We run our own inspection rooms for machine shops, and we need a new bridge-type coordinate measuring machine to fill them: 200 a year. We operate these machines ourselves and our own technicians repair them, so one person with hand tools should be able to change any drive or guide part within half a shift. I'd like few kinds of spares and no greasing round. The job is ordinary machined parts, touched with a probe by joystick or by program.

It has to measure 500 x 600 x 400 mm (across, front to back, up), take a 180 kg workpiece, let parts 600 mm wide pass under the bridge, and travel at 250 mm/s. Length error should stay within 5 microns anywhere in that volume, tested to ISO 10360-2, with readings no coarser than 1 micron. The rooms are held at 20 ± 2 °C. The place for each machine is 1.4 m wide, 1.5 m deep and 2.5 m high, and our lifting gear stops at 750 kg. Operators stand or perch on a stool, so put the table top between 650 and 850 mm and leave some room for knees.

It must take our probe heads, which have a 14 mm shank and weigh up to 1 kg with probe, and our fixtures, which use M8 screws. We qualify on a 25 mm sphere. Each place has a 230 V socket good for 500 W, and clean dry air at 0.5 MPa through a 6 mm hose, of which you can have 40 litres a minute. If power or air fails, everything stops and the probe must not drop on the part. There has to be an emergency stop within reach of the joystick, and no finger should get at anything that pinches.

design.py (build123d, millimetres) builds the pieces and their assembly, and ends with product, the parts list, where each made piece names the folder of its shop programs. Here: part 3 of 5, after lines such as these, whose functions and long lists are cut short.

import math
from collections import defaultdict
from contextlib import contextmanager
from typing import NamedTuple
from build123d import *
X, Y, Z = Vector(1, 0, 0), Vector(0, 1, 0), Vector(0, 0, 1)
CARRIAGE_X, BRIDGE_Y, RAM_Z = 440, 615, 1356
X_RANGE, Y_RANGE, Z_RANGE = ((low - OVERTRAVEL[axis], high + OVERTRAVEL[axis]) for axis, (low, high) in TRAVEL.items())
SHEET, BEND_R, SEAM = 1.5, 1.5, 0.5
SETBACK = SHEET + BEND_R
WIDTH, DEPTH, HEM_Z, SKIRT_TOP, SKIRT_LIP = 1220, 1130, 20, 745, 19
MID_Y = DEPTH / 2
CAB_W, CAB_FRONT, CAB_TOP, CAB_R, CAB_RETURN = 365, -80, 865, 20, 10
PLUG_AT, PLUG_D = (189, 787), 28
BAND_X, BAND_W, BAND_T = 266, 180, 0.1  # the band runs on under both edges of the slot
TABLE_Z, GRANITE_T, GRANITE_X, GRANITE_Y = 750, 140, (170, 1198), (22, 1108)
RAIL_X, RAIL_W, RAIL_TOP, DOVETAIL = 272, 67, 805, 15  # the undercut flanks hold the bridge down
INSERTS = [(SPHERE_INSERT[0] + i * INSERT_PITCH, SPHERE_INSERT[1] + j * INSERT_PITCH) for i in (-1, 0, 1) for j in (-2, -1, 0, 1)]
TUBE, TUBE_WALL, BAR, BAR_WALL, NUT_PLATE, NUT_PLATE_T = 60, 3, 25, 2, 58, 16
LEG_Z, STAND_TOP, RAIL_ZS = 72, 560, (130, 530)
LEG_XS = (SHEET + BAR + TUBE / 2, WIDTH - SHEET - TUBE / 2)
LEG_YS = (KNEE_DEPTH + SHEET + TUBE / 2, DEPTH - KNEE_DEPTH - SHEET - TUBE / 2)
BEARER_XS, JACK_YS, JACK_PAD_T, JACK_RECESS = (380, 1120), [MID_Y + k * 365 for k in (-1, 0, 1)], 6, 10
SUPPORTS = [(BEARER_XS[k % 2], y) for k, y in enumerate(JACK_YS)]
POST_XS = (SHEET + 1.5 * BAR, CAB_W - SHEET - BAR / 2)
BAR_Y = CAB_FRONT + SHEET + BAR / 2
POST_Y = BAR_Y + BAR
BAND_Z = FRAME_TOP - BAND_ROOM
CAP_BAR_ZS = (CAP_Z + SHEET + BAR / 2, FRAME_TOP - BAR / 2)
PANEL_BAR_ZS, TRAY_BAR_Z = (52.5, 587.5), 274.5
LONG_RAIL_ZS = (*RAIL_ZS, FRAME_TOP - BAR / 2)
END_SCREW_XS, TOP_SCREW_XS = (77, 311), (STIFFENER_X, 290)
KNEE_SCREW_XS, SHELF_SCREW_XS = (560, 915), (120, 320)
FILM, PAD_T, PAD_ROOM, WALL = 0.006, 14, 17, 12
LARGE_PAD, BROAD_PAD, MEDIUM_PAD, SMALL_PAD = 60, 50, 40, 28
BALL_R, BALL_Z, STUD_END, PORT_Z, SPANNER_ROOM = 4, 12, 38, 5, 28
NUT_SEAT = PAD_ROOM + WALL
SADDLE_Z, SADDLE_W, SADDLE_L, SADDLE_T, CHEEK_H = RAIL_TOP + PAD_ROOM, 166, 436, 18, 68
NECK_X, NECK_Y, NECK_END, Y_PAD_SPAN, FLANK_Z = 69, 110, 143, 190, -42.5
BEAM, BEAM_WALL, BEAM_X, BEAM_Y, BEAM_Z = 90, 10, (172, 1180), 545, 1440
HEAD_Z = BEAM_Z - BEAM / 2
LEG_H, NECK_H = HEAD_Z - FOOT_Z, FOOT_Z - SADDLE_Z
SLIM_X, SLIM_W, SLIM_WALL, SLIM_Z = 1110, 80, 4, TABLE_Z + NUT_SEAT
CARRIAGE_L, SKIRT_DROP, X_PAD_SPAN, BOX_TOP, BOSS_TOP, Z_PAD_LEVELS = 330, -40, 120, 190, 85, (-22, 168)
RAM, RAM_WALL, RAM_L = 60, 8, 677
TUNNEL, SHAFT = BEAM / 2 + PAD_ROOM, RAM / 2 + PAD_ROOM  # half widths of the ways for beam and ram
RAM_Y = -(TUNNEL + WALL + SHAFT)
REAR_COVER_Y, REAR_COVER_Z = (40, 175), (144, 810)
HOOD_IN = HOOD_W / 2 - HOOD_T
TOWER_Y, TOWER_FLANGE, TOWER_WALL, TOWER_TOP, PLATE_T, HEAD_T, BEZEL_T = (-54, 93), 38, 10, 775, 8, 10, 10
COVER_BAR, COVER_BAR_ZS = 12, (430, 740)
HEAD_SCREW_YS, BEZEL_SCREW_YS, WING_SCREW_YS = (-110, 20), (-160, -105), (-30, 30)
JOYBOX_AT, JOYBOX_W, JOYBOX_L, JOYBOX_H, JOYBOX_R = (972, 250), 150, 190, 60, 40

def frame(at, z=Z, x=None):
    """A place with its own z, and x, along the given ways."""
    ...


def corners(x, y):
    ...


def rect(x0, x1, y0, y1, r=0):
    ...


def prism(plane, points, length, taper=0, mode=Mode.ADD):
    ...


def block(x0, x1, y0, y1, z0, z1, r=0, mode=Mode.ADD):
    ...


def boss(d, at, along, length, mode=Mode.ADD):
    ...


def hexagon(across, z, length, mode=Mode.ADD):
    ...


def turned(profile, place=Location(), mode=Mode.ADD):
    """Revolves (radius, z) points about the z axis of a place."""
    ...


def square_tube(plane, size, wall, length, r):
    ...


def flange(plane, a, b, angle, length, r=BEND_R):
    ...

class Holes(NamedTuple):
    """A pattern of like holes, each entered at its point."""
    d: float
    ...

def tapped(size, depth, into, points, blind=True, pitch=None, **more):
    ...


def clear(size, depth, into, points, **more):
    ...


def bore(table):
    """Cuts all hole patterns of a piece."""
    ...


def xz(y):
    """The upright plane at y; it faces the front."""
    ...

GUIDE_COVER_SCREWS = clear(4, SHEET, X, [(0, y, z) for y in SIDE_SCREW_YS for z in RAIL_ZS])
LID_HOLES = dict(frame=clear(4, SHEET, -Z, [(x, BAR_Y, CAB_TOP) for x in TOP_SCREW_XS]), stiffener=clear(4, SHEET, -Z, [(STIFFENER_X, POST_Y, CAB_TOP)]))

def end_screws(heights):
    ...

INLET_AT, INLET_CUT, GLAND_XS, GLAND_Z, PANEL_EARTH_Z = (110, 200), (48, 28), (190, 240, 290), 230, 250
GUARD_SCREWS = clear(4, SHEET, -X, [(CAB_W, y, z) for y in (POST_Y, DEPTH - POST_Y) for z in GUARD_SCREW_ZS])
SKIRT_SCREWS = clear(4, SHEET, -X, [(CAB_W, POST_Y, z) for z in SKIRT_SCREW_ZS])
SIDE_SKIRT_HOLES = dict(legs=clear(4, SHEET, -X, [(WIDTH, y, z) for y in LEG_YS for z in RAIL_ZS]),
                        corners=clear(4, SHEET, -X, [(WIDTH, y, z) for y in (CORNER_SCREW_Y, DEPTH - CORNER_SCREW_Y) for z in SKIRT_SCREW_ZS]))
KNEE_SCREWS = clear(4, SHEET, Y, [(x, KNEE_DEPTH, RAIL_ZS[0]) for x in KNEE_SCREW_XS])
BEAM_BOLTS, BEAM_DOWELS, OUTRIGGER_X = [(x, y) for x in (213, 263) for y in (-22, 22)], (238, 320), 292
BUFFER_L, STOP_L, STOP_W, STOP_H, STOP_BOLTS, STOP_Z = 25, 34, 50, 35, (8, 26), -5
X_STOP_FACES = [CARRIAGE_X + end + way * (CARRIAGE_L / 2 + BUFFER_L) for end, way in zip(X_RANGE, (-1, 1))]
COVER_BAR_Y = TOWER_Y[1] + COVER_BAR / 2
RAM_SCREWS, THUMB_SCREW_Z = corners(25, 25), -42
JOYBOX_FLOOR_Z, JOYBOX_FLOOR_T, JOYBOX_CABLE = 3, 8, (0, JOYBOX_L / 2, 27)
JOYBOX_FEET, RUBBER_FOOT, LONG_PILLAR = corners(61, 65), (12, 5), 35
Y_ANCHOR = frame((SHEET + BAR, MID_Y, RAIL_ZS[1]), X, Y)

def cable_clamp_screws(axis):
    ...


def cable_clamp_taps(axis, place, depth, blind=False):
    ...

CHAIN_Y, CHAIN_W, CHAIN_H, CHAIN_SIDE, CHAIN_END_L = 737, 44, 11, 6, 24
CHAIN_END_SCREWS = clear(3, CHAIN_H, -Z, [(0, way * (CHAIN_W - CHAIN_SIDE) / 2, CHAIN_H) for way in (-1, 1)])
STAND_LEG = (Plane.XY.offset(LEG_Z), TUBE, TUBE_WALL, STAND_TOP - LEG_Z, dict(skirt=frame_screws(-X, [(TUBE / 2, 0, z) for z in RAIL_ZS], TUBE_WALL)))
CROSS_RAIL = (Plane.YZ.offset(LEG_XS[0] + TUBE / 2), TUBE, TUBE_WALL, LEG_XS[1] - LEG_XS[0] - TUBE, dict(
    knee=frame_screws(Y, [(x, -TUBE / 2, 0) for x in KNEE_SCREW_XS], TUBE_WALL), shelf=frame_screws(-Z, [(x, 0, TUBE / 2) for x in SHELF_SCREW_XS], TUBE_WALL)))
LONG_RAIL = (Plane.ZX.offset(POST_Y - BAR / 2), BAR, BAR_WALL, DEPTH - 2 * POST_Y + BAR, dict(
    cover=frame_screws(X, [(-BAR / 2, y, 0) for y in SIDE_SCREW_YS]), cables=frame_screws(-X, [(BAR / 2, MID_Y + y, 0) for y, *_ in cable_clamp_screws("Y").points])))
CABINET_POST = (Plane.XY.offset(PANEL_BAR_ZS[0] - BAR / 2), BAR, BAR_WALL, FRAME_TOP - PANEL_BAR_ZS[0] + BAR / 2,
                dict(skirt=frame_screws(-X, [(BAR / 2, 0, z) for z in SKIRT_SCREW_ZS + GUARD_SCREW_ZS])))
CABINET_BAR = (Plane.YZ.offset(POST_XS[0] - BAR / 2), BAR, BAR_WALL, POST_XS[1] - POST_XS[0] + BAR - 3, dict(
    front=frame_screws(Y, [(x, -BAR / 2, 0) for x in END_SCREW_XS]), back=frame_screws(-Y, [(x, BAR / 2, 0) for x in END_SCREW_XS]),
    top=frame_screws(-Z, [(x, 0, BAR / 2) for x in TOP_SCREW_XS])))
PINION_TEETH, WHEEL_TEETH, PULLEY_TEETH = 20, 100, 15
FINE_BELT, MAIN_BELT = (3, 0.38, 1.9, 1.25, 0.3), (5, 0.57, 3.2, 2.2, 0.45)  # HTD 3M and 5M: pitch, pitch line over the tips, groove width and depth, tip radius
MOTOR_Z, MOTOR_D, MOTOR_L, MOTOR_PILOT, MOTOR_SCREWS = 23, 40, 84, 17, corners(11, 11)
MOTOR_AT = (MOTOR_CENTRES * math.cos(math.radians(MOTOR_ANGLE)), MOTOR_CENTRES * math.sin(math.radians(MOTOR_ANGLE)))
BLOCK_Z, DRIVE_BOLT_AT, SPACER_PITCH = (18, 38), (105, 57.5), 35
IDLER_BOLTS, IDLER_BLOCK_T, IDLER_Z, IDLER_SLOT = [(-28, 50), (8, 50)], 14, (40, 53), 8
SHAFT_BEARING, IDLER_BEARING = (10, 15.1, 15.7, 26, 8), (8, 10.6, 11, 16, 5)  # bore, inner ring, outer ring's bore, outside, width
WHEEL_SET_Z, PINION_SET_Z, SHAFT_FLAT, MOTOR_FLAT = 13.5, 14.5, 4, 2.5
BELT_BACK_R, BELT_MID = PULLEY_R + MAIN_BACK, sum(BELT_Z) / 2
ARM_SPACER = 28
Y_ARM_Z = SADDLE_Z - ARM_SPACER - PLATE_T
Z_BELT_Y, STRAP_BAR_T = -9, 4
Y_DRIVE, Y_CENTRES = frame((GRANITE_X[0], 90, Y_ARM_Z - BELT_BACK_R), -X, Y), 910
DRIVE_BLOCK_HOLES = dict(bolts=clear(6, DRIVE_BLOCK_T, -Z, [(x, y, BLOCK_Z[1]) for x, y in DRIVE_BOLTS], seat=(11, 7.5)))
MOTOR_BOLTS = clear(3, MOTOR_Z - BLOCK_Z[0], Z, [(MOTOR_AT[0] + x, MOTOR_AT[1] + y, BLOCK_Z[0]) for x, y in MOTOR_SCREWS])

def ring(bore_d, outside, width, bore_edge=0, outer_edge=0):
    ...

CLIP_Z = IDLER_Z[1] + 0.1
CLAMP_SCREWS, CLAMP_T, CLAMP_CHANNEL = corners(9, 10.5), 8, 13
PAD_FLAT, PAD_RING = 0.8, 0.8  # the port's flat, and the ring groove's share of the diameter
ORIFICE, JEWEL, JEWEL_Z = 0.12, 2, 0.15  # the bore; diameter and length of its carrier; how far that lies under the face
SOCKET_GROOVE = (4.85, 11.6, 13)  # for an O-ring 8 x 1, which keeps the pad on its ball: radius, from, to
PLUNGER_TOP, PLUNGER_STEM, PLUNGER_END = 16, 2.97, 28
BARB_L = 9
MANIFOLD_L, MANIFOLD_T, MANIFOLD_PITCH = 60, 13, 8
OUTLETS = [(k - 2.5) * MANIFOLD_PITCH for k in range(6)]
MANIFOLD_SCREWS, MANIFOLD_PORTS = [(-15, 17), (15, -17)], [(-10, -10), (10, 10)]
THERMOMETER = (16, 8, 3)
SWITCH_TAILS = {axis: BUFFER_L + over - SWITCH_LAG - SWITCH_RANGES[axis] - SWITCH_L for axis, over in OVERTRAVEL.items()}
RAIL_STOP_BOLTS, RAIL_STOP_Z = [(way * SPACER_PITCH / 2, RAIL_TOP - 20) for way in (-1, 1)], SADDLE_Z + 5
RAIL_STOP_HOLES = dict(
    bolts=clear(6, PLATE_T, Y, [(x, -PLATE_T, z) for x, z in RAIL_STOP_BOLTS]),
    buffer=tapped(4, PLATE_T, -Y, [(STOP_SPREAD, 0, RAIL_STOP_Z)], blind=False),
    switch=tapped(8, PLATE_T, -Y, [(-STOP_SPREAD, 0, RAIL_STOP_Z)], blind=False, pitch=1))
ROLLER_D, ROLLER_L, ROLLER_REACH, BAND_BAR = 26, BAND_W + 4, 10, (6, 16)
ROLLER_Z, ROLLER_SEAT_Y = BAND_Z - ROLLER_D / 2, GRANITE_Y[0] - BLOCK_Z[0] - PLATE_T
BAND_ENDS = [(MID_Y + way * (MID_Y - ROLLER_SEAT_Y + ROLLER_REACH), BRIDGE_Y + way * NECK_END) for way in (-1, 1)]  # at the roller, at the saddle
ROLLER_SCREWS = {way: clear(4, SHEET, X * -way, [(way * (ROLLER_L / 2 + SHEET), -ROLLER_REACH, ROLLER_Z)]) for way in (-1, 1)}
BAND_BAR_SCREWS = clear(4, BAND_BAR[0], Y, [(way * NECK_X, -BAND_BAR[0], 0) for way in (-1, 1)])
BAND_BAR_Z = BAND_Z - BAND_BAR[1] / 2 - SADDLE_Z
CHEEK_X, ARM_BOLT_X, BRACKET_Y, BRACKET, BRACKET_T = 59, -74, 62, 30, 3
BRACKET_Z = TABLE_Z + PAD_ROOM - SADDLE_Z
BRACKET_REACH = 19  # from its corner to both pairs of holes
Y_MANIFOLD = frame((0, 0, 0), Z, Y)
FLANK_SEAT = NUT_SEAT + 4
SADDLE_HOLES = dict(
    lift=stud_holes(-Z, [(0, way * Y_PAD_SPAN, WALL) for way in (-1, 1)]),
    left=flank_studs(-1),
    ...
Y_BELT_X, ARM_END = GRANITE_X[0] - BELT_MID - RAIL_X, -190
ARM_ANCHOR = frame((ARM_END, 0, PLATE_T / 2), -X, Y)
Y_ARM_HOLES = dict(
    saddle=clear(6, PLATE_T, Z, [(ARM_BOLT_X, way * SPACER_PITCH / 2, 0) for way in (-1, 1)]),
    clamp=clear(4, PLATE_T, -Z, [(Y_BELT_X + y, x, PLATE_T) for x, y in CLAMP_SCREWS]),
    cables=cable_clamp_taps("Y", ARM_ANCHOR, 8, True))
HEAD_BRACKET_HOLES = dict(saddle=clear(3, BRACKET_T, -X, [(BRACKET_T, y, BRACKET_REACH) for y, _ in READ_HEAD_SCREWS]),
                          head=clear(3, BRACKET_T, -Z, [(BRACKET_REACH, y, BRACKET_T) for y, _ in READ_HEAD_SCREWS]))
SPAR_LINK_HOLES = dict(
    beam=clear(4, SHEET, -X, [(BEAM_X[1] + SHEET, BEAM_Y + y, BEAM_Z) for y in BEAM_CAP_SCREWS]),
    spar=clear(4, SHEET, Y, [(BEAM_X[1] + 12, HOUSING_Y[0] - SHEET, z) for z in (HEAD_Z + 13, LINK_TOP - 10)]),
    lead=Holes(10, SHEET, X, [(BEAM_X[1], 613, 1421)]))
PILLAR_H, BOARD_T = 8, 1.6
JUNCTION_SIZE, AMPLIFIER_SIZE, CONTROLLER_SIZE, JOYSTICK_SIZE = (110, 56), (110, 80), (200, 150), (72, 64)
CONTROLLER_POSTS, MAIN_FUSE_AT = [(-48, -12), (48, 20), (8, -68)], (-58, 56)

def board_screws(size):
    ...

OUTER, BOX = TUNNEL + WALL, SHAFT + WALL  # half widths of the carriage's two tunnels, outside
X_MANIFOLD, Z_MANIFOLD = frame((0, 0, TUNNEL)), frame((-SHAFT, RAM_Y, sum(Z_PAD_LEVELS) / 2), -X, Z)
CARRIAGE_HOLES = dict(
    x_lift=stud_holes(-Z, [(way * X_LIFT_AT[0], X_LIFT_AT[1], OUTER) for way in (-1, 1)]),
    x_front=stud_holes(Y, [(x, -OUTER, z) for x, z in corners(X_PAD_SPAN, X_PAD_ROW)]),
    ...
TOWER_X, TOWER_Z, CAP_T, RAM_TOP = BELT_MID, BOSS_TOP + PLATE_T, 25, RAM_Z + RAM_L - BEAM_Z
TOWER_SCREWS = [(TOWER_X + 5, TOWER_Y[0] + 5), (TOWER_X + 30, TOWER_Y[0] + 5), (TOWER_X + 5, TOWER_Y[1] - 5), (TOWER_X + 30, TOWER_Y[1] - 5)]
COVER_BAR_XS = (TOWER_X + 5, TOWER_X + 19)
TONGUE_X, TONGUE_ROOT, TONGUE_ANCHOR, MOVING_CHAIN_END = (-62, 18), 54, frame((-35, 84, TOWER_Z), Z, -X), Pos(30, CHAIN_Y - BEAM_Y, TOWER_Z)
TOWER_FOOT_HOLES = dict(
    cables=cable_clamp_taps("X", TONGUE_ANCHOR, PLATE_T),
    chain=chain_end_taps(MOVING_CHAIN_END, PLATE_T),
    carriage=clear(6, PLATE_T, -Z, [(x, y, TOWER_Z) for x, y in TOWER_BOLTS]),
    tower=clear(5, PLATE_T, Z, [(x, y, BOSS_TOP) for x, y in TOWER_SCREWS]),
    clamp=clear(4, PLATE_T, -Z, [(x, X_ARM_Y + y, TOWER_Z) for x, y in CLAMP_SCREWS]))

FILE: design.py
def make_tower_foot():
    """Carries the tower; its tongue reaches into the housing, takes the X belt's pull and bears the cables through the slot."""
    side, (left, right), (front, back) = TOWER_X + TOWER_FLANGE, TONGUE_X, TOWER_Y
    chain = MOVING_CHAIN_END.position
    nose, near, far = chain.X + CHAIN_END_L / 2, chain.Y - CHAIN_W / 2 - 2, chain.Y + CHAIN_W / 2 + 2
    with BuildPart() as piece:
        prism(Plane.XY.offset(BOSS_TOP), [(-side, front, 4), (side, front, 2), (side, back, 2), (right, back, 6), (right, near, 6), (nose, near, 4), (nose, far, 4),
                                          (left, far, 20), (left, TONGUE_ROOT, 6), (-side, TONGUE_ROOT, 4)], PLATE_T)
        block(-28, 24, -24, 24, BOSS_TOP, TOWER_Z, 8, Mode.SUBTRACT)
        bore(TOWER_FOOT_HOLES)
    return piece.part


TOWER_HEAD_HOLES = dict(tower=clear(5, HEAD_T, -Z, [(x, y, TOWER_TOP + HEAD_T) for x, y in TOWER_SCREWS]), rod=clear(6, HEAD_T, -Z, [(0, RAM_Y, TOWER_TOP + HEAD_T)]),
                        **{side: tapped(4, 9, X * -way, [(way * HOOD_IN, y, TOWER_TOP + HEAD_T / 2) for y in HEAD_SCREW_YS]) for side, way in (("left", -1), ("right", 1))})


def make_tower_head():
    step, side = REAR_COVER_Y[0] - 2, TOWER_X + TOWER_FLANGE
    half = [(HOOD_IN, RAM_Y - 14, 4), (HOOD_IN, step - 8), (side, step), (side, TOWER_Y[1], 2)]
    with BuildPart() as piece:
        prism(Plane.XY.offset(TOWER_TOP), half + [(-x, *rest) for x, *rest in reversed(half)], HEAD_T)
        block(-66, 36, RAM_Y + 22, TOWER_Y[1] - 18, TOWER_TOP, TOWER_TOP + HEAD_T, 10, Mode.SUBTRACT)
        bore(TOWER_HEAD_HOLES)
    return piece.part


COVER_BAR_END, Z_ANCHOR = HOOD_IN - SHEET, frame((-46, -COVER_BAR / 2, 0), -Y, -X)
COVER_BAR_HOLES = dict(tower=clear(4, COVER_BAR, -Y, [(x, COVER_BAR / 2, 0) for x in COVER_BAR_XS]), cables=cable_clamp_taps("Z", Z_ANCHOR, COVER_BAR),
                       left=tapped(4, 9, X, [(-COVER_BAR_END, 0, 0)]), right=tapped(4, 9, -X, [(COVER_BAR_END, 0, 0)]))


def make_cover_bar():
    with BuildPart() as piece:
        Box(2 * COVER_BAR_END, COVER_BAR, COVER_BAR)
        bore(COVER_BAR_HOLES)
    return piece.part


RAM_HOLES = dict(adapter=tapped(4, 12, Z, [(x, y, 0) for x, y in RAM_SCREWS]), cap=tapped(4, 12, -Z, [(x, y, RAM_L) for x, y in RAM_SCREWS]))


def make_ram():
    with BuildPart() as piece:
        square_tube(Plane.XY, RAM, RAM_WALL, RAM_L, 0.5)
        bore(RAM_HOLES)
    return piece.part


CYLINDER_D, CYLINDER_BORE, CYLINDER_L, CYLINDER_SEAT, ROD_D, PISTON_Z, PISTON_L = 20, 16, 480, 10, 6, 165, 20
PISTON_PLAY, ROD_PLAY, ROD_BUSH = 0.04, 0.05, (10, 8)  # piston and rod seal by their play alone; diameter and length of the bush
LOCK_SCREWS, LOCK_H, TAIL_Y, LANDING_Y, CAP_PORT_Z = [(-14, 0), (14, 0)], 32, Z_BELT_Y - STRAP_BAR_T - RAM_Y, SHAFT + WALL / 2, 14
CAP_ANCHOR = frame((-RAM / 2, TAIL_Y - 26, CAP_T / 2), -X, Y)
RAM_CAP_HOLES = dict(
    cables=cable_clamp_taps("Z", CAP_ANCHOR, 7, True),
    ram=clear(4, CAP_T, -Z, [(x, y, CAP_T) for x, y in RAM_SCREWS], seat=(8, 5)),
    chamber=Holes(14, 17, Z, [(0, 0, 0)], blind=True, seat=(CYLINDER_D + 0.1, CYLINDER_SEAT)),
    bush=Holes(*ROD_BUSH, -Z, [(0, 0, CAP_T)], reamed=True, sink=ROD_BUSH[0] + 0.6),
    gallery=Holes(4.2, 24, X, [(-RAM / 2, 0, CAP_PORT_Z)]), port=tapped(5, 5, X, [(-RAM / 2, 0, CAP_PORT_Z)]),
    lock=tapped(4, 9, -Z, [(y, x, CAP_T) for x, y in LOCK_SCREWS]),
    probe_lead=Holes(6, CAP_T, -Z, [(-17, 14, CAP_T)]),
    buffer=tapped(4, 9, Z, [(12, LANDING_Y, 0)]),
    switch=tapped(8, CAP_T, Z, [(-18, LANDING_Y, 0)], blind=False, pitch=1),
    strap=tapped(4, 10, -Y, [(y, TAIL_Y, CAP_T / 2) for _, y in CLAMP_SCREWS[:2]]))


def make_ram_cap():
    """Head of the balance cylinder; its tail reaches back to the Z belt and the stops."""
    with BuildPart() as piece:
        block(-RAM / 2, RAM / 2, -RAM / 2, TAIL_Y, 0, CAP_T)
        bore(RAM_CAP_HOLES)
    return piece.part


Z_CLAMP_Z = 58
BELT_STRAP_HOLES = dict(cap=clear(4, STRAP_BAR_T, -Y, [(x, y + STRAP_BAR_T, z) for x, y, z in RAM_CAP_HOLES["strap"].points]),
                        clamp=clear(4, STRAP_BAR_T, Y, [(y, TAIL_Y, Z_CLAMP_Z + x) for x, y in CLAMP_SCREWS]))


def make_belt_strap():
    with BuildPart() as piece:
        prism(xz(TAIL_Y + STRAP_BAR_T), rect(-17, 17, 3, Z_CLAMP_Z + 16, 2), STRAP_BAR_T)
        bore(BELT_STRAP_HOLES)
    return piece.part


def make_balance_tube():
    return ring(CYLINDER_BORE, CYLINDER_D, CYLINDER_L)


ROD_BUSH_R = ROD_BUSH[0] / 2 + 0.015
ROD_BUSH_HOLES = dict(rod=Holes(ROD_D, ROD_BUSH[1], -Z, [(0, 0, 0)], reamed=True, sink=ROD_D + 0.6))


def make_rod_bush():
    with BuildPart() as piece:
        boss(2 * ROD_BUSH_R, (0, 0, 0), -Z, ROD_BUSH[1])
        bore(ROD_BUSH_HOLES)
    return piece.part


PISTON_R = (CYLINDER_BORE - PISTON_PLAY) / 2
PISTON_GROOVES = [(PISTON_R - 0.5, z - 0.5, z + 0.5) for z in range(4, PISTON_L, 4)]  # they even out the pressure round the piston: radius, from, to
PISTON_HOLES = dict(rod=tapped(6, 11, -Z, [(0, 0, PISTON_L)]))
PISTON_BLANK = [(0, 0), (PISTON_R - 0.5, 0), (PISTON_R, 1), (PISTON_R, PISTON_L - 1), (PISTON_R - 0.5, PISTON_L), (0, PISTON_L)]
JOINT_L, JOINT_STUD = 22, 18
JOINT_SOCKET = tapped(6, 8, Z, [(0, 0, -JOINT_L)])
ROD_Z, ROD_THREADS = PISTON_Z + PISTON_L - 10, (10, 16)
ROD_L = TOWER_TOP - JOINT_L + 7 - ROD_Z


def make_piston():
    with BuildPart() as piece:
        turned(PISTON_BLANK)
        for r, z0, z1 in PISTON_GROOVES:
            turned(rect(r, CYLINDER_BORE, z0, z1), mode=Mode.SUBTRACT)
        bore(PISTON_HOLES)
    return piece.part


def make_balance_rod():
    with BuildPart() as piece:
        boss(ROD_D, (0, 0, 0), Z, ROD_L)
        chamfer(piece.edges().filter_by(GeomType.CIRCLE), 0.5)
        turned(rect((ROD_D - ROD_PLAY) / 2, ROD_D, ROD_THREADS[0], ROD_L - ROD_THREADS[1]), mode=Mode.SUBTRACT)
    return piece.part


def make_floating_joint():
    """Hangs the rod from the tower head without side load; its ball and slide are left undrawn"""
    with BuildPart() as piece:
        turned([(0, JOINT_STUD), (3, JOINT_STUD), (3, 0), (8, 0), (8, -12, 2), (0, -12)])
        hexagon(10, -JOINT_L, JOINT_L - 12)
        bore(dict(rod=JOINT_SOCKET))
    return piece.part


ROD_LOCK_SCREWS = clear(4, LOCK_H, -Z, [(y, x, LOCK_H) for x, y in LOCK_SCREWS], seat=(7.5, 10))
ROD_LOCK_PORT = tapped(5, 5, X, [(-12, 0, LOCK_H / 2)], blind=False)


def make_rod_lock():
    with BuildPart() as piece:
        block(-12, 12, -19, 19, 0, LOCK_H, 2)
        boss(22, (12, 0, LOCK_H / 2), X, 24)
        bore(dict(screws=ROD_LOCK_SCREWS, port=ROD_LOCK_PORT, rod=Holes(ROD_D + 0.2, LOCK_H, Z, [(0, 0, 0)])))
    return piece.part


# ---------------------------------------------------------------- air set and electrics

TRAY_X, TRAY_BACK, TRAY_FLOOR, TRAY_ROOF = (54, 336), 22, TRAY_BAR_Z + BAR / 2, 560
AIR_SET_AT, REGULATOR_AT, AIR_SET_SCREWS, REGULATOR_SCREWS, AIR_REACH = (200, 430), (306, 372), (-64, 64), (-14, 14), 42
AIR_SCREW_Z = 42  # above the pipe's axis
TRAY_HOLES = dict(
    top=clear(4, SHEET, -Y, [(x, BAR_Y + BAR / 2 + SHEET, PANEL_BAR_ZS[1]) for x in END_SCREW_XS]),
    floor=clear(4, SHEET, -Z, [(x, BAR_Y, TRAY_FLOOR + SHEET) for x in TOP_SCREW_XS]),
    nuts=Holes(5.4, SHEET, -Y, [(x + u, TRAY_BACK + SHEET, z + way * AIR_SCREW_Z) for (x, z), screws, way in ((AIR_SET_AT, AIR_SET_SCREWS, 1), (REGULATOR_AT, REGULATOR_SCREWS, -1)) for u in screws]),
    hoses=Holes(PLUG_D, SHEET, Y, [(76, TRAY_BACK, AIR_SET_AT[1]), (316, TRAY_BACK, AIR_SET_AT[1]), (REGULATOR_AT[0], TRAY_BACK, REGULATOR_AT[1] + 2), (165, TRAY_BACK, 505)]))


def make_air_tray():
    """Lines the cabinet's window: floor, back, roof and a flange to the frame."""
    back, wide = xz(TRAY_BACK + SHEET), TRAY_X[1] - TRAY_X[0]
    low, high, roof = TRAY_FLOOR + SETBACK, TRAY_ROOF - SETBACK, TRAY_BACK - BEND_R - BAR_Y - BAR / 2 - SETBACK
    with BuildPart() as piece:
        prism(back, rect(*TRAY_X, low, high), SHEET)
        flange(back, (TRAY_X[1], low), (TRAY_X[0], low), 90, TRAY_BACK - CAB_FRONT - SETBACK - 1)
        top = flange(back, (TRAY_X[0], high), (TRAY_X[1], high), 90, roof)
        flange(top, (0, roof), (wide, roof), -90, PANEL_BAR_ZS[1] + 10 - TRAY_ROOF)
        bore(TRAY_HOLES)
    return piece.part


AIR_SET_HOLES = clear(4, 3, Y, [(u, AIR_REACH - 3, AIR_SCREW_Z) for u in AIR_SET_SCREWS])
AIR_MODULE = 43


def make_air_set():
    """From right to left: shut-off valve, filter, mist separator, regulator with gauge, pressure switch."""
    with BuildPart() as piece:
        boss(26, (-100, 0, 0), X, 194)
        for k, width in ((-2, 30), (-1, 40), (0, 40), (1, 40), (1.9, 26)):
            block(k * AIR_MODULE - width / 2, k * AIR_MODULE + width / 2, -20, 20, -18, 16, 4)
        for k in (0, 1):
            turned([(0, -18), (18, -18), (18, -92, 12), (5, -92), (5, -108), (0, -108)], Pos(k * AIR_MODULE, 0))
        turned([(0, -18), (17, -18), (17, -38), (14, -40), (14, -68, 3), (0, -68)], Pos(-AIR_MODULE, 0))
        turned([(0, 20), (8, 20), (8, 24), (21, 24), (21, 44), (19, 44), (19, 42), (0, 42)], frame((-AIR_MODULE, 0, 0), -Y))
        boss(22, (1.9 * AIR_MODULE, 0, 16), Z, 24)
        block(-2 * AIR_MODULE - 11, -2 * AIR_MODULE + 11, -14, 14, 16, 52, 2)
        for u in AIR_SET_SCREWS:
            block(u - 3, u + 3, 0, AIR_REACH, -12, 12)
            block(u - 8, u + 8, AIR_REACH - 3, AIR_REACH, -20, AIR_SCREW_Z + 8)
        bore(dict(screws=AIR_SET_HOLES))
    return piece.part


REGULATOR_HOLES = clear(4, 3, Y, [(u, AIR_REACH - 3, -AIR_SCREW_Z) for u in REGULATOR_SCREWS])


def make_balance_regulator():
    with BuildPart() as piece:
        block(-17, 17, -17, 17, -17, 17, 3)
        turned([(0, 17), (15, 17), (15, 28), (12, 30), (12, 50, 3), (0, 50)], frame((0, 0, 0), -Y))
        block(-20, 20, 0, AIR_REACH, -20, -17)
        block(-20, 20, AIR_REACH - 3, AIR_REACH, -AIR_SCREW_Z - 8, -17)
        bore(dict(screws=REGULATOR_HOLES))
    return piece.part


# The shelf and what stands on it
SHELF_X, SHELF_Z = (95, 345), RAIL_ZS[0] + TUBE / 2
SHELF_TOP = SHELF_Z + SHEET
SUPPLY_AT, SUPPLY_SIZE, SUPPLY_SCREWS, EARTH_AT = (220, 840), (127, 230, 41), corners(25, 75), (125, 940)
CONTROLLER_AT, BASE_JUNCTION_AT, AMPLIFIERS_AT = (225, 630), (156, 400), [(278, y) for y in (500, 400, 300)]
CONTROLLER_SOCKETS = {"supply": (-82, 56), "air": (82, 22), "joystick": (78, 2), "computer": (84, -28),
                      **{f"{axis} {name}": at for k, axis in enumerate("xyz") for name, at in (("power", (50 + 15 * k, 62)), ("control", (26 + 23 * k, -67)), ("trunk", (-72, -60 + 18 * k)))}}
AMPLIFIER_SOCKETS = {"power": (-38, 31), "motor": (36, 31), "control": (-32, -33)}
JUNCTION_SOCKETS = {"trunk": (0, -18), "scale": (-26, 20), "encoder": (0, 20), "second scale": (26, 20), "low": (-44, 4), "high": (44, 4),
                    "probe": (26, 4), "temperature": (-26, 4), "air": (-32, -20), "brake": (32, -20)}
JOYSTICK_SOCKETS = {"cable": (8, 25), "keypad": (-8, 2), "stick": (12, -25), "stop": (27, 8)}
SHELF_BOARDS = [(CONTROLLER_AT, CONTROLLER_SIZE), (BASE_JUNCTION_AT, JUNCTION_SIZE)] + [(at, AMPLIFIER_SIZE) for at in AMPLIFIERS_AT]
SHELF_HOLES = dict(
    stand=clear(4, SHEET, -Z, [(x, y, SHELF_TOP) for x in SHELF_SCREW_XS for y in LEG_YS]),
    supply=clear(4, SHEET, Z, [(SUPPLY_AT[0] + x, SUPPLY_AT[1] + y, SHELF_Z) for x, y in SUPPLY_SCREWS]),
    standoffs=Holes(4.2, SHEET, Z, [(at[0] + x, at[1] + y, SHELF_Z) for at, size in SHELF_BOARDS for x, y in board_screws(size)]),
    earth=Holes(4, SHEET, Z, [(*EARTH_AT, SHELF_Z)]))


def make_shelf():
    floor, y0, y1 = Plane.XY.offset(SHELF_Z), LEG_YS[0] - 20, LEG_YS[1] + 20
    with BuildPart() as piece:
        prism(floor, rect(*SHELF_X, y0, y1), SHEET)
        flange(floor, (SHELF_X[0], y0), (SHELF_X[0], y1), 90, 17)
        flange(floor, (SHELF_X[1], y1), (SHELF_X[1], y0), 90, 17)
        bore(SHELF_HOLES)
    return piece.part


def make_power_supply():
    w, l, h = SUPPLY_SIZE
    with BuildPart() as piece:
        block(-w / 2, w / 2, -l / 2, l / 2, 0, h)
        block(3 - w / 2, w / 2 - 3, l / 2 - 16, l / 2, 18, h, mode=Mode.SUBTRACT)
        boss(56, (15, -50, h), -Z, 1, Mode.SUBTRACT)
        bore(dict(screws=Holes(4, 8, Z, [(x, y, 0) for x, y in SUPPLY_SCREWS])))
    return piece.part


def board_holes(size):
    return Holes(3.2, BOARD_T, -Z, [(x, y, BOARD_T) for x, y in board_screws(size)])


def bare_board(size, **holes):
    with BuildPart() as piece:
        block(-size[0] / 2, size[0] / 2, -size[1] / 2, size[1] / 2, 0, BOARD_T)
        bore(dict(screws=board_holes(size), **holes))
    return piece.part


def make_controller_board():
    return bare_board(CONTROLLER_SIZE, fuse_peg=Holes(2.4, BOARD_T, -Z, [(*MAIN_FUSE_AT, BOARD_T)]))


def make_amplifier_board():
    return bare_board(AMPLIFIER_SIZE)


def make_junction_board():
    return bare_board(JUNCTION_SIZE)


def make_joystick_board():
    return bare_board(JOYSTICK_SIZE)


def make_mains_inlet():
    """IEC 60320 C14 with switch and fuse; it snaps into the panel."""
    w, h = INLET_CUT[0] / 2 - 0.1, INLET_CUT[1] / 2 - 0.1
    with BuildPart() as piece:
        block(-w - 2, w + 2, -h - 2, h + 2, 0, 2.5, 2)
        block(-w, w, -h, h, -28, 0)
        for way in (-1, 1):
            prism(xz(5), [(way * w, -SHEET), (way * (w + 0.6), -SHEET), (way * w, -8)], 10)
        prism(Plane.XY.offset(-14), [(-21, -12), (-9, -12), (-5, -7), (-5, 7), (-9, 12), (-21, 12)], 20, mode=Mode.SUBTRACT)
        block(10, 21, -9, 9, 2, 6, 1)
    return piece.part


def make_snap_bush():
    with BuildPart() as piece:
        add(make_blanking_plug())
        boss(PLUG_D - 4, (0, 0, -1), Z, 5, Mode.SUBTRACT)
    return piece.part


def make_grommet():
    r = SPAR_LINK_HOLES["lead"].d / 2
    with BuildPart() as piece:
        turned([(r - 2, -2), (r + 2, -2, 1), (r + 2, 0), (r, 0), (r, SHEET), (r + 2, SHEET), (r + 2, SHEET + 2, 1), (r - 2, SHEET + 2)])
    return piece.part


def make_blanking_plug():
    r = PLUG_D / 2 - 0.1
    with BuildPart() as piece:
        turned([(0, 2.5), (r, 2), (r + 2, 0), (r, 0), (r, -SHEET), (r + 0.5, -SHEET), (r - 0.3, -9), (r - 1.2, -9), (r - 1.2, 0), (0, 0)])
    return piece.part


# ---------------------------------------------------------------- standard parts

CAP_HEADS, NUTS = {3: 5.5, 4: 7, 5: 8.5, 6: 10, 8: 13}, {4: (7, 3.2), 6: (10, 5.2), 8: (13, 4), 10: (16, 5), 12: (18, 6), 16: (24, 8)}


def make_cap_screw(d, length):
    with BuildPart() as piece:
        r = CAP_HEADS[d] / 2
        turned([(0, -length), (d / 2 - 0.4, -length), (d / 2, 0.4 - length), (d / 2, 0), (r, 0), (r, 0.9 * d), (r - 0.1 * d, d), (0, d)])
        hexagon(0.8 * d, 0.45 * d, d, Mode.SUBTRACT)
    return piece.part


def make_button_screw(length):
    with BuildPart() as piece:
        turned([(0, -length), (1.55, -length), (2, 0.48 - length), (2, 0), (3.8, 0), (3.8, 0.33), (3.45, 0.88), (1.55, 2.2), (0, 2.2)])
        hexagon(2.5, 0.9, 2, Mode.SUBTRACT)
    return piece.part


def make_countersunk_screw(length):
    with BuildPart() as piece:
        turned([(0, -length), (2.4, -length), (3, 0.6 - length), (3, -3.72), (6.72, 0), (0, 0)])
        hexagon(4, -2.6, 3, Mode.SUBTRACT)
    return piece.part

def make_set_screw(d, length):
    with BuildPart() as piece:
        turned([(0, -length), (0.38 * d, -length), (d / 2, 0.12 * d - length), (d / 2, 0), (0, 0)])
        hexagon(d / 2, -0.6 * d, d, Mode.SUBTRACT)
    return piece.part


def make_nut(d):
    across, height = NUTS[d]
    with BuildPart() as piece:
        hexagon(across, 0, height)
        boss(d, (0, 0, 0), Z, height, Mode.SUBTRACT)
    return piece.part


def make_pin(d, length):
    with BuildPart() as piece:
        boss(d, (0, 0, 0), Z, length)
        chamfer(piece.edges().filter_by(GeomType.CIRCLE), d / 10)
    return piece.part


def make_clinch_nut():
    with BuildPart() as piece:
        turned([(2, -0.9), (2.7, -0.9), (2.7, 0), (3.95, 0), (3.95, 2), (2, 2)])
    return piece.part


RIVET_NUT_L, RIVET_NUT_THREAD = 9, 7


def make_rivet_nut():
    """Drawn at its length as set, but without the bulge that setting raises behind the wall"""
    top = RIVET_NUT_THREAD - RIVET_NUT_L
    with BuildPart() as piece:
        turned([(2.3, 0), (4, 0), (3.05, -0.95), (3.05, -RIVET_NUT_L), (2, -RIVET_NUT_L), (2, top), (2.3, top)])
    return piece.part


def make_pillar(length, d=3):
    with BuildPart() as piece:
        hexagon(CAP_HEADS[d], 0, length)
        boss(d, (0, 0, 0), -Z, d + 2)
        boss(d, (0, 0, length), -Z, 2 * d, Mode.SUBTRACT)
    return piece.part


def make_gland():
    with BuildPart() as piece:
        turned([(0, -8), (6, -8), (6, 5.5), (8.35, 5.5), (8.35, 16), (6, 22), (0, 22)])
        hexagon(15, 0, 3.5)
        boss(6.5, (0, 0, -8), Z, 30, Mode.SUBTRACT)
    return piece.part


# ---------------------------------------------------------------- places, joins and order of assembly

PLACES, BODIES, JOINS, ORDER = defaultdict(list), defaultdict(list), [], []
JOINTS, STOPS, COUPLES, DRIVES, SPRINGS, PAD_PORTS = [], [], [], [], [], {}
benches = [ORDER]  # the machine, and the groups that are being built beside it

HOME = Location()
SADDLE = Pos(RAIL_X, BRIDGE_Y, SADDLE_Z)
ON_BEAM = Pos(0, BEAM_Y, BEAM_Z)
CARRIAGE = Pos(CARRIAGE_X, BEAM_Y, BEAM_Z)
RAM_END = Pos(CARRIAGE_X, BEAM_Y + RAM_Y, RAM_Z)
RAM_CAP = RAM_END * Pos(0, 0, RAM_L)
BAR_ANCHOR = CARRIAGE * Pos(0, COVER_BAR_Y, COVER_BAR_ZS[0]) * Z_ANCHOR
SLIM_FOOT = Pos(SLIM_X, BEAM_Y, SLIM_Z - WALL)
REAR_Y = DEPTH - CAB_FRONT
SHELF_EARTH, PANEL_EARTH = Pos(*EARTH_AT, SHELF_Z), frame((INLET_AT[0], REAR_Y, PANEL_EARTH_Z), -Y)
FRAME_EARTH = frame((KNEE_SCREW_XS[0], LEG_YS[1] - TUBE / 2, RAIL_ZS[0]), -Y)
JOYBOX = Pos(*JOYBOX_AT, TABLE_Z + RUBBER_FOOT[1] - JOYBOX_FLOOR_Z)
Y_HEAD = SADDLE * frame((-CHEEK_X - BRACKET_REACH, BRACKET_Y, BRACKET_Z), Z, Y)
RAIL_STOPS = [Pos(RAIL_X, GRANITE_Y[0] - BLOCK_Z[0]), Pos(RAIL_X, GRANITE_Y[1] + BLOCK_Z[0]) * Rot(0, 0, 180)]
X_STOPS = [frame((x, BEAM_Y + BEAM / 2, BEAM_Z + STOP_Z), Y, X * way) for x, way in zip(X_STOP_FACES, (1, -1))]
THERMOMETERS = {"x": frame((GRANITE_X[0] + 18, BEAM_Y + BEAM / 2, BEAM_Z - 22), Y, Z), "y": frame((GRANITE_X[0], MID_Y - 150, TABLE_Z - 100), -X, -Z),
                "z": RAM_CAP * frame((-RAM / 4, -RAM / 2, -THERMOMETER[1]), -Y, -X)}


def add_copy(piece, body, place):
    PLACES[piece].append(place)
    BODIES[body].append(f"{piece}-{len(PLACES[piece])}")
    return BODIES[body][-1]


def step(names, way, travel):
    """The way in is a direction, a path of several moves, or a word for what is laid in place."""
    how = {"in_place": way} if isinstance(way, str) else {"path": way} if isinstance(way, list) else {"from": tuple(way), "travel": travel}
    benches[-1].append({"put": names, **how})


def put(piece, body, place, way=Z, travel=60, **joins):
    """Adds one copy, from that way; each keyword is a kind of join with the copies that it is joined to."""
    name = add_copy(piece, body, place)
    step([name], way, travel)
    JOINS.extend([name, other, kind] for kind, others in joins.items() for other in others)
    return name


def put_on(piece, body, place, travel=30, **joins):
    """Adds one copy down its own z axis."""
    return put(piece, body, place, place.z_axis.direction, travel, **joins)


def mouths(holes, place=HOME):
    """The places where screws bear on a pattern of holes."""
    return [place * frame(Vector(p) + holes.into * (holes.seat[1] if holes.seat else 0), -holes.into) for p in holes.points]


def fasten(screw, body, holes, place=HOME, room=2):
    spots = mouths(holes, place)
    names = [add_copy(screw, body, spot) for spot in spots]
    step(names, spots[0].z_axis.direction, float(screw.rpartition("x")[2]) + (holes.seat[1] if holes.seat else 0) + room)
    return names


def at_rear(holes):
    """The same pattern at the other end of the machine."""
    return holes._replace(into=Vector(holes.into.X, -holes.into.Y, holes.into.Z), points=[(x, DEPTH - y, z) for x, y, z in holes.points])


@contextmanager
def group(name, way, travel=0):
    steps = []
    benches[-1].append({"group": name, "steps": steps})
    benches.append(steps)
    yield
    benches.pop()
    step([f"@{name}"], way, travel)


def fit_stud(body, seat, sprung=False, from_way=NUT_SEAT):
    place, out = seat * Pos(0, 0, FILM - from_way), seat.z_axis.direction
    if sprung:
        with group(f"sprung stud {len(PLACES['Preload screw']) + 1}", out, 30):
            put("Preload screw", body, place)
            put("Disc springs", body, place * Pos(0, 0, PLUNGER_TOP), -out, 20)
            put("Ball plunger", body, place, -out, 20)
    else:
        put_on("Ball stud", body, place)
    put_on("Stud nut", body, seat, 12)


def fit_pad(name, body, seat, d, port, way, travel=70):
    """Its barb faces the port's way; the hose is pushed on before the pad goes in."""
    place = frame((seat * Pos(0, 0, FILM - NUT_SEAT)).position, seat.z_axis.direction, port)
    barb = place * frame((d / 2 - PAD_FLAT, 0, PORT_Z), X)
    with group(f"{name} pad", way, travel):
        pad = put({LARGE_PAD: "Large pad", BROAD_PAD: "Broad pad", MEDIUM_PAD: "Medium pad", SMALL_PAD: "Small pad"}[d], body, place)
        put("Orifice", body, place * Pos(0, 0, JEWEL_Z), -place.z_axis.direction, 10, glue=[pad])
        put_on("Pad ring", body, place * Pos(0, 0, sum(SOCKET_GROOVE[1:]) / 2), 10)
        put_on("Barb", body, barb, 10)
    PAD_PORTS[name] = barb * Pos(0, 0, BARB_L)


def fit_bearing(name, body, seat, d, port, sprung=False, out=-Z):
    """On the bench, before the guide is there: the stud, then the pad, which comes in from the open side and is pushed on to the ball."""
    fit_stud(body, seat, sprung)
    fit_pad(name, body, seat, d, port, [tuple(seat.z_axis.direction * -20), tuple(out * 280)])


def fit_manifold(body, place, travel, spare):
    with group(f"manifold {len(PLACES['Manifold']) + 1}", -Z, travel):
        manifold = put("Manifold", body, place)
        for end, lane in spare:
            put_on("Port plug", body, place * frame((end * MANIFOLD_L / 2, OUTLETS[lane], -7), X * end), press=[manifold])
    return manifold


def fit_scale(axis, body, place, guide):
    """The scale is fixed by epoxy at its reference mark and floats on elastic tape elsewhere; a thermometer on the guide corrects its reading."""
    put_on(f"{axis.upper()} scale", body, place, glue=[guide])
    put_on("Thermometer", body, THERMOMETERS[axis], glue=[guide])


def fit_cable_clamp(axis, body, place, screw="Cap screw M4x16"):
    put_on(f"{axis} cable clamp", body, place, 12)
    fasten(screw, body, cable_clamp_screws(axis), place)


def fit_chain_end(body, place, clamp):
    put_on("Chain end", body, place, 12)
    fasten("Cap screw M3x16", body, CHAIN_END_SCREWS, place)
    fit_cable_clamp("X", body, clamp)


def fit_stop(axis, body, holes, place):
    """The buffer and the limit switch at one end of an axis."""
    seat = mouths(holes["switch"], place)[0]
    put_on("Limit switch", body, seat * Pos(0, 0, SWITCH_TAILS[axis]))
    put_on("Switch nut", body, seat)
    return put_on("Buffer", body, mouths(holes["buffer"], place)[0], 12)


def fit_ball_bearing(size, inner_body, outer_body, place, way):
    rings = [add_copy(f"Inner ring {size}", inner_body, place), add_copy(f"Outer ring {size}", outer_body, place)]
    step(rings, way, 40)
    return rings


def fit_drive(axis, body, place, centres, travel, way_in=None):
    """Motor, reduction, drive pulley, idler and belt of one axis. All its screws go in with thread locker."""
    up, along = place.z_axis.direction, place.x_axis.direction
    rotor, pulley, idler = (f"{axis} {name}" for name in ("rotor", "pulley", "idler"))
    motor_place, idler_place = place * Pos(*MOTOR_AT), place * Pos(centres, 0)
    put("Spacer", body, place * Pos(*DRIVE_BOLT_AT), up, travel)
    with group(f"{axis} drive", way_in or up, travel):
        housing = put("Drive block", body, place)
        with group(f"{axis} drive shaft", up, 60):
            shaft = put("Drive shaft", pulley, place)
            upper = fit_ball_bearing(6000, pulley, body, place * Pos(0, 0, BLOCK_Z[1] - SHAFT_BEARING[4]), -up)
            put("Ring spacer", pulley, place * Pos(0, 0, BLOCK_Z[0] + SHAFT_BEARING[4]), -up, 40)
        for inner, outer in (upper, fit_ball_bearing(6000, pulley, body, place * Pos(0, 0, BLOCK_Z[0]), -up)):
            JOINS.extend([[inner, shaft, "press"], [outer, housing, "glue"]])
        wheel = put("Wheel", pulley, place, -up, 30)
        put_on("Set screw M4x8", pulley, place * frame((SHAFT_FLAT + 8, 0, WHEEL_SET_Z), X), 10)
        motor = [add_copy("Motor", body, motor_place * Pos(0, 0, MOTOR_Z)), add_copy("Motor shaft", rotor, motor_place * Pos(0, 0, MOTOR_Z))]
        step(motor, up, 60)
        fasten("Cap screw M3x10", body, MOTOR_BOLTS, place)
        pinion = put("Pinion", rotor, motor_place, -up, 20)
        put_on("Set screw M3x5", rotor, motor_place * frame((MOTOR_FLAT + 5, 0, PINION_SET_Z), X), 10)
        reduction = put("Reduction belt", body, place, "wound")
    fasten("Cap screw M6x40", body, DRIVE_BLOCK_HOLES["bolts"], place)
    with group(f"{axis} tensioner", up, travel):
        stud = put("Idler stud", body, idler_place, up, press=[put("Idler block", body, idler_place)])
        with group(f"{axis} idler wheel", up, 30):
            roller = put("Idler", idler, idler_place)
            for z, way in ((IDLER_Z[0], -1), (IDLER_Z[1] - IDLER_BEARING[4], 1)):
                JOINS.append([fit_ball_bearing(688, body, idler, idler_place * Pos(0, 0, z), up * way)[1], roller, "press"])
        put("Clip", body, idler_place * Pos(0, 0, CLIP_Z), -along, 25, snap=[stud])
    for x, y in IDLER_BOLTS:
        put_on("Washer M6", body, idler_place * Pos(x, y, IDLER_BLOCK_T))
    fasten("Cap screw M6x25", body, Holes(6, 0, -Z, [(x, y, IDLER_BLOCK_T + 1.6) for x, y in IDLER_BOLTS]), idler_place)
    put_on("Set screw M5x20", body, idler_place * frame((IDLER_BOLTS[1][0] + 3 + 20, IDLER_BOLTS[1][1], IDLER_BLOCK_T / 2), X), 20)
    belt = put(f"{axis.upper()} belt", body, place, "threaded")
    JOINTS.extend({"name": name, "type": "hinge", "on": body, "moves": name, "at": tuple((at * Pos(0, 0, z)).position), "axis": tuple(up)}
                  for name, at, z in ((rotor, motor_place, MOTOR_Z), (pulley, place, sum(BLOCK_Z) / 2), (idler, idler_place, BELT_MID)))
    COUPLES.extend([{"follows": rotor, "drive": pulley, "between": [pinion, wheel], "belt": reduction}, {"follows": idler, "drive": pulley, "between": [roller, shaft], "belt": belt}])
    DRIVES.append({"joint": axis, "by": motor, "rated": round(RATED_FORCE), "peak": round(2 * RATED_FORCE), "speed": 250, "brake": axis == "z"})
    return shaft, belt


MOTOR_TORQUE, EFFICIENCY, FEED_A_TURN = 0.18, 0.9, PULLEY_TEETH * MAIN_BELT[0]
RATED_FORCE = MOTOR_TORQUE * WHEEL_TEETH / PINION_TEETH * EFFICIENCY * math.tau / (FEED_A_TURN / 1000)


def fit_clamp(axis, body, drive, place, way, sense):
    """Ties a slide to its belt; sense is the way the pulley turns as the slide advances."""
    shaft, belt = drive
    clamp = put("Belt clamp", body, place, way, 40)
    COUPLES.insert(0, {"follows": f"{axis} pulley", "drive": axis, "ratio": sense * 360 / FEED_A_TURN, "between": [shaft, clamp], "belt": belt})


def fit_board(piece, size, body, place):
    for x, y in board_screws(size):
        put_on("Pillar", body, place * Pos(x, y))
    put_on(piece, body, place * Pos(0, 0, PILLAR_H))
    fasten("Cap screw M3x6", body, board_holes(size), place * Pos(0, 0, PILLAR_H))


def fit_earth(place, panel):
    put("Earth stud", "base", place, -place.z_axis.direction, 20, press=[panel])
    put_on("Toothed washer", "base", place * Pos(0, 0, SHEET))
    put_on("Nut M4", "base", place * Pos(0, 0, SHEET + 1))


def fit_gland(place, wall):
    put_on("Gland", "base", place)
    put_on("Gland nut", "base", place * Pos(0, 0, -wall) * Rot(180, 0, 0), 12)


def fit_rivet_nuts():
    """One under each screw that goes into the frame, set in the member that has a hole there."""
    members = {"Stand leg": STAND_LEG, "Cross rail": CROSS_RAIL, "Long rail": LONG_RAIL, "Cabinet post": CABINET_POST, "Cabinet bar": CABINET_BAR}
    seats = [(f"{name}-{k}", seat) for name, member in members.items() for k, place in enumerate(PLACES[name], 1) for holes in member[-1].values() for seat in mouths(holes, place)]
    ends = end_screws(PANEL_BAR_ZS + CAP_BAR_ZS)
    patterns = (GUIDE_COVER_SCREWS, GUARD_SCREWS, KNEE_SCREWS, SIDE_SKIRT_HOLES["legs"], SKIRT_SCREWS, at_rear(SKIRT_SCREWS), ends, at_rear(ends),
                LID_HOLES["frame"], at_rear(LID_HOLES["frame"]), SHELF_HOLES["stand"], TRAY_HOLES["top"], TRAY_HOLES["floor"])
    for screw in [FRAME_EARTH, *mouths(cable_clamp_taps("Y", Y_ANCHOR, BAR_WALL)), *[spot for holes in patterns for spot in mouths(holes)]]:
        member, seat = min(seats, key=lambda pair: (pair[1].position - screw.position).length)
        put_on("Rivet nut", "base", seat, RIVET_NUT_L + 2, crimp=[member])


def build_stand():
    """Stand and cabinet frame are MIG welded as one, then powder coated."""
    with group("stand", Z, 100):
        legs = {(x, y): put("Stand leg", "base", Pos(x, y), Z, 600) for x in LEG_XS for y in LEG_YS}
        for (x, y), leg in legs.items():
            put("Nut plate", "base", Pos(x, y, LEG_Z - NUT_PLATE_T), -Z, 40, weld=[leg])
        rails = {(y, z): put("Cross rail", "base", Pos(0, y, z), Z, 500, weld=[legs[x, y] for x in LEG_XS]) for z in RAIL_ZS for y in LEG_YS}
        for x in LEG_XS:
            put("Bearer", "base", Pos(x, 0, RAIL_ZS[0]), Z, 500, weld=[legs[x, y] for y in LEG_YS])
        for x in BEARER_XS:
            bearer = put("Bearer", "base", Pos(x, 0, RAIL_ZS[1]), Z, 100, weld=[rails[y, RAIL_ZS[1]] for y in LEG_YS])
            for y in JACK_YS:
                put("Nut plate", "base", Pos(x, y, STAND_TOP), weld=[bearer])
        long_rails = [put("Long rail", "base", Pos(SHEET + BAR / 2, 0, z), -X, weld=[legs[LEG_XS[0], y] for y in LEG_YS]) for z in RAIL_ZS]
        left_posts = []
        for way, rail_y, bar_zs in ((-1, LEG_YS[0], (TRAY_BAR_Z,)), (1, LEG_YS[1], ())):
            post_y = MID_Y + way * (MID_Y - POST_Y)
            tie_y = min(post_y - way * BAR / 2, rail_y + way * TUBE / 2)
            ties = [put("Cabinet tie", "base", Pos(POST_XS[1], tie_y, z), Y * way, weld=[rails[rail_y, z]]) for z in RAIL_ZS]
            posts = [put("Cabinet post", "base", Pos(x, post_y), Y * way, weld=holders) for x, holders in zip(POST_XS, (long_rails, ties))]
            left_posts.append(posts[0])
            for z in PANEL_BAR_ZS + CAP_BAR_ZS + bar_zs:
                put("Cabinet bar", "base", Pos(0, post_y + way * BAR, z), Y * way, weld=posts)
        put("Long rail", "base", Pos(SHEET + BAR / 2, 0, LONG_RAIL_ZS[2]), -X, weld=left_posts)
        fit_rivet_nuts()
        for x, y in legs:
            with group(f"foot at {x:.0f} {y:.0f}", -Z, 60):
                put("Levelling foot", "base", Pos(x, y))
                put("Jack nut", "base", Pos(x, y, LEG_Z - NUT_PLATE_T - NUTS[16][1]))
    for x in BEARER_XS:
        for y in JACK_YS:
            top = TABLE_Z - GRANITE_T + (JACK_RECESS - JACK_PAD_T if (x, y) in SUPPORTS else -2)
            with group(f"jack at {x:.0f} {y:.0f}", Z, 300):
                jack = put("Jack", "base", Pos(x, y, top))
                put("Jack nut", "base", Pos(x, y, STAND_TOP + NUT_PLATE_T), -Z)
                if (x, y) in SUPPORTS:
                    put("Jack pad", "base", Pos(x, y, top), glue=[jack])


def build_services():
    with group("electrics", [(0, 0, 60), (400, 0, 0), (0, -1200, 0)]):
        shelf = put("Shelf", "base", HOME)
        for point in SHELF_HOLES["standoffs"].points:
            put("Standoff", "base", Pos(*point), -Z, 20, press=[shelf])
        fit_earth(SHELF_EARTH, shelf)
        put("Power supply", "base", Pos(*SUPPLY_AT, SHELF_TOP))
        fasten("Button screw M4x6", "base", SHELF_HOLES["supply"])
        for at, size in SHELF_BOARDS:
            put({CONTROLLER_SIZE: "Controller board", JUNCTION_SIZE: "Junction board", AMPLIFIER_SIZE: "Amplifier board"}[size], "base", Pos(*at, SHELF_Z + PILLAR_H))
            fasten("Cap screw M3x6", "base", board_holes(size), Pos(*at, SHELF_Z + PILLAR_H))
    fasten("Button screw M4x10", "base", SHELF_HOLES["stand"], room=150)
    put_on("Toothed washer", "base", FRAME_EARTH)
    put_on("Button screw M4x10", "base", FRAME_EARTH * Pos(0, 0, 1))
    with group("air tray", [(0, 40, 0), (0, 0, 700)]):
        tray = put("Air tray", "base", HOME)
        for spot in mouths(TRAY_HOLES["nuts"]):
            put_on("Clinch nut", "base", spot, press=[tray])
        for point in TRAY_HOLES["hoses"].points:
            put("Snap bush", "base", frame(point, -Y), -Y, 12, snap=[tray])
        for piece, (x, z), holes in (("Air set", AIR_SET_AT, AIR_SET_HOLES), ("Balance regulator", REGULATOR_AT, REGULATOR_HOLES)):
            put(piece, "base", Pos(x, TRAY_BACK - AIR_REACH, z), -Y, 120)
            fasten("Button screw M4x10", "base", holes, Pos(x, TRAY_BACK - AIR_REACH, z))
    for holes in ("top", "floor"):
        fasten("Button screw M4x10", "base", TRAY_HOLES[holes])


def build_y_axis():
    granite = put("Granite", "base", HOME, Z, 300, rests=[f"Jack pad-{k}" for k in (1, 2, 3)])
    for x, y in INSERTS:
        put("Table insert", "base", Pos(x, y, TABLE_Z - 0.5), glue=[granite])
    fit_scale("y", "base", Y_HEAD * Pos(sum(Y_RANGE) / 2, 0, -PAD_ROOM), granite)
    arm = Pos(RAIL_X, BRIDGE_Y, Y_ARM_Z)
    with group("wide leg", Z, 200):
        saddle = put("Saddle", "bridge", SADDLE)
        fit_manifold("bridge", SADDLE * Y_MANIFOLD, 80, [(-1, 1), (-1, 3), (-1, 4), (1, 1), (1, 3)])
        fasten("Cap screw M4x20", "bridge", SADDLE_HOLES["manifold"], SADDLE)
        bracket = SADDLE * Pos(-CHEEK_X, BRACKET_Y, BRACKET_Z) * Rot(0, 0, 180)
        with group("y read head", -X, 60):
            put("Head bracket", "bridge", bracket)
            put("Read head", "bridge", Y_HEAD, -Z)
            fasten("Cap screw M3x8", "bridge", HEAD_BRACKET_HOLES["head"], bracket)
        fasten("Cap screw M3x8", "bridge", HEAD_BRACKET_HOLES["saddle"], bracket)
        put("Arm spacer", "bridge", SADDLE * Pos(ARM_BOLT_X, 0, -ARM_SPACER), -Z)
        put("Bridge arm", "bridge", arm, -Z)
        fasten("Cap screw M6x50", "bridge", Y_ARM_HOLES["saddle"], arm)
        for point in SADDLE_HOLES["dowels"].points:
            put("Dowel", "bridge", SADDLE * Pos(*point) * Pos(0, 0, -10), press=[saddle])
        leg = put("Wide leg", "bridge", SADDLE * Pos(0, 0, NECK_H))
        fasten("Cap screw M6x60", "bridge", SADDLE_HOLES["leg"], SADDLE)
        for x in BEAM_DOWELS:
            put("Dowel", "bridge", Pos(x, BEAM_Y, HEAD_Z - 12), press=[leg])
        for end, seat, way in zip(("front", "rear"), mouths(SADDLE_HOLES["lift"], SADDLE), (Y, -Y)):
            fit_bearing(f"y lift {end}", "bridge", seat, LARGE_PAD, way)
    for side, d, sprung in (("right", BROAD_PAD, False), ("left", MEDIUM_PAD, True)):
        for end, seat, way in zip(("front", "rear"), mouths(SADDLE_HOLES[side], SADDLE), (-Y, Y)):
            fit_pad(f"y {side} {end}", "bridge", seat * Pos(0, 0, NUT_SEAT - FLANK_SEAT), d, -way, way)
            fit_stud("bridge", seat, sprung, FLANK_SEAT)
    for end, place, travel, (roller_y, bar_y), way in zip(("Front", "Rear"), RAIL_STOPS, Y_RANGE, BAND_ENDS, (-1, 1)):
        put("Spacer", "base", place * frame((0, 0, RAIL_STOP_BOLTS[0][1]), Y, Z), Z, 120)
        put("Rail stop", "base", place, Z, 120)
        holder = Pos(BAND_X - RAIL_X, 0) * place * Pos(0, -PLATE_T)
        with group(f"{end.lower()} roller", Z, 120):
            put("Roller bracket", "base", holder)
            roller = put("Band roller", "base", holder * Pos(0, -ROLLER_REACH, ROLLER_Z))
            for screws in ROLLER_SCREWS.values():
                fasten("Button screw M4x8", "base", screws, holder)
        fasten("Cap screw M6x40", "base", RAIL_STOP_HOLES["bolts"], place * Pos(0, -SHEET))
        STOPS.append({"joint": "y", "at": travel, "between": [saddle, fit_stop("y", "base", RAIL_STOP_HOLES, place)]})
        bar_place = SADDLE * frame((0, way * NECK_END, BAND_BAR_Z), Z * -way)
        put("Band bar", "bridge", bar_place, [(0, way * 50, 0), (0, 0, 60)])
        fasten("Cap screw M4x12", "bridge", BAND_BAR_SCREWS, bar_place)
        start, finish = ((BAND_X, y, BAND_Z + BAND_T / 2) for y in (roller_y, bar_y))
        band = put(f"{end} dust band", "base", frame(start, Y * -way, X * -way), "wound", linked=[roller])
        SPRINGS.append({"copy": band, "from": ["base", start], "to": ["bridge", finish]})  # a band with the spring in its roller
    fit_clamp("y", "bridge", fit_drive("y", "base", Y_DRIVE, Y_CENTRES, 200), arm * frame((Y_BELT_X, 0, 0), Z, Y), -Z, -1)
    fasten("Cap screw M4x16", "bridge", Y_ARM_HOLES["clamp"], arm)
    fit_cable_clamp("Y", "base", Y_ANCHOR, "Cap screw M4x20")
    fit_cable_clamp("Y", "bridge", arm * ARM_ANCHOR)


def build_carriage():
    """All its pads and hoses are fitted on the bench. Each guiding stud is reached from outside; the sprung ones follow, so the one in the beam's tunnel is set once, to a gauge."""
    carriage = put("Carriage", "carriage", CARRIAGE)
    fit_manifold("carriage", CARRIAGE * X_MANIFOLD, 220, [(-1, 3)])
    z_manifold = fit_manifold("carriage", CARRIAGE * Z_MANIFOLD, 220, [(-1, 3)])
    for holes in ("x_manifold", "z_manifold"):
        fasten("Cap screw M4x20", "carriage", CARRIAGE_HOLES[holes], CARRIAGE)
    put_on("Pressure switch", "carriage", CARRIAGE * Z_MANIFOLD * Pos(*MANIFOLD_PORTS[0]), press=[z_manifold])
    seats = lambda name: mouths(CARRIAGE_HOLES[name], CARRIAGE)
    rear = [CARRIAGE * frame((0, RAM_Y + BOX, z), Y) for z in Z_PAD_LEVELS]
    for k, (level, port) in enumerate((("low", Z), ("high", -Z))):
        fit_bearing(f"z rear {level}", "carriage", rear[k], MEDIUM_PAD, port, sprung=True)
        for side, seat in zip(("left", "right"), seats("z_front")[2 * k:]):
            fit_bearing(f"z front {side} {level}", "carriage", seat, SMALL_PAD, port)
            fit_bearing(f"z {side} {level}", "carriage", seats(f"z_{side}")[k], MEDIUM_PAD, port, sprung=side == "left")
    for k, (end, way) in enumerate((("left", 1), ("right", -1))):
        fit_bearing(f"x lift {end}", "carriage", seats("x_lift")[k], MEDIUM_PAD, (X * way).rotate(Axis.Z, way * 25))
        for face in ("front", "rear"):
            for level, seat in zip(("low", "high"), seats(f"x_{face}")[2 * k:]):
                fit_bearing(f"x {face} {end} {level}", "carriage", seat, MEDIUM_PAD, X * way, sprung=face == "front")
    return carriage
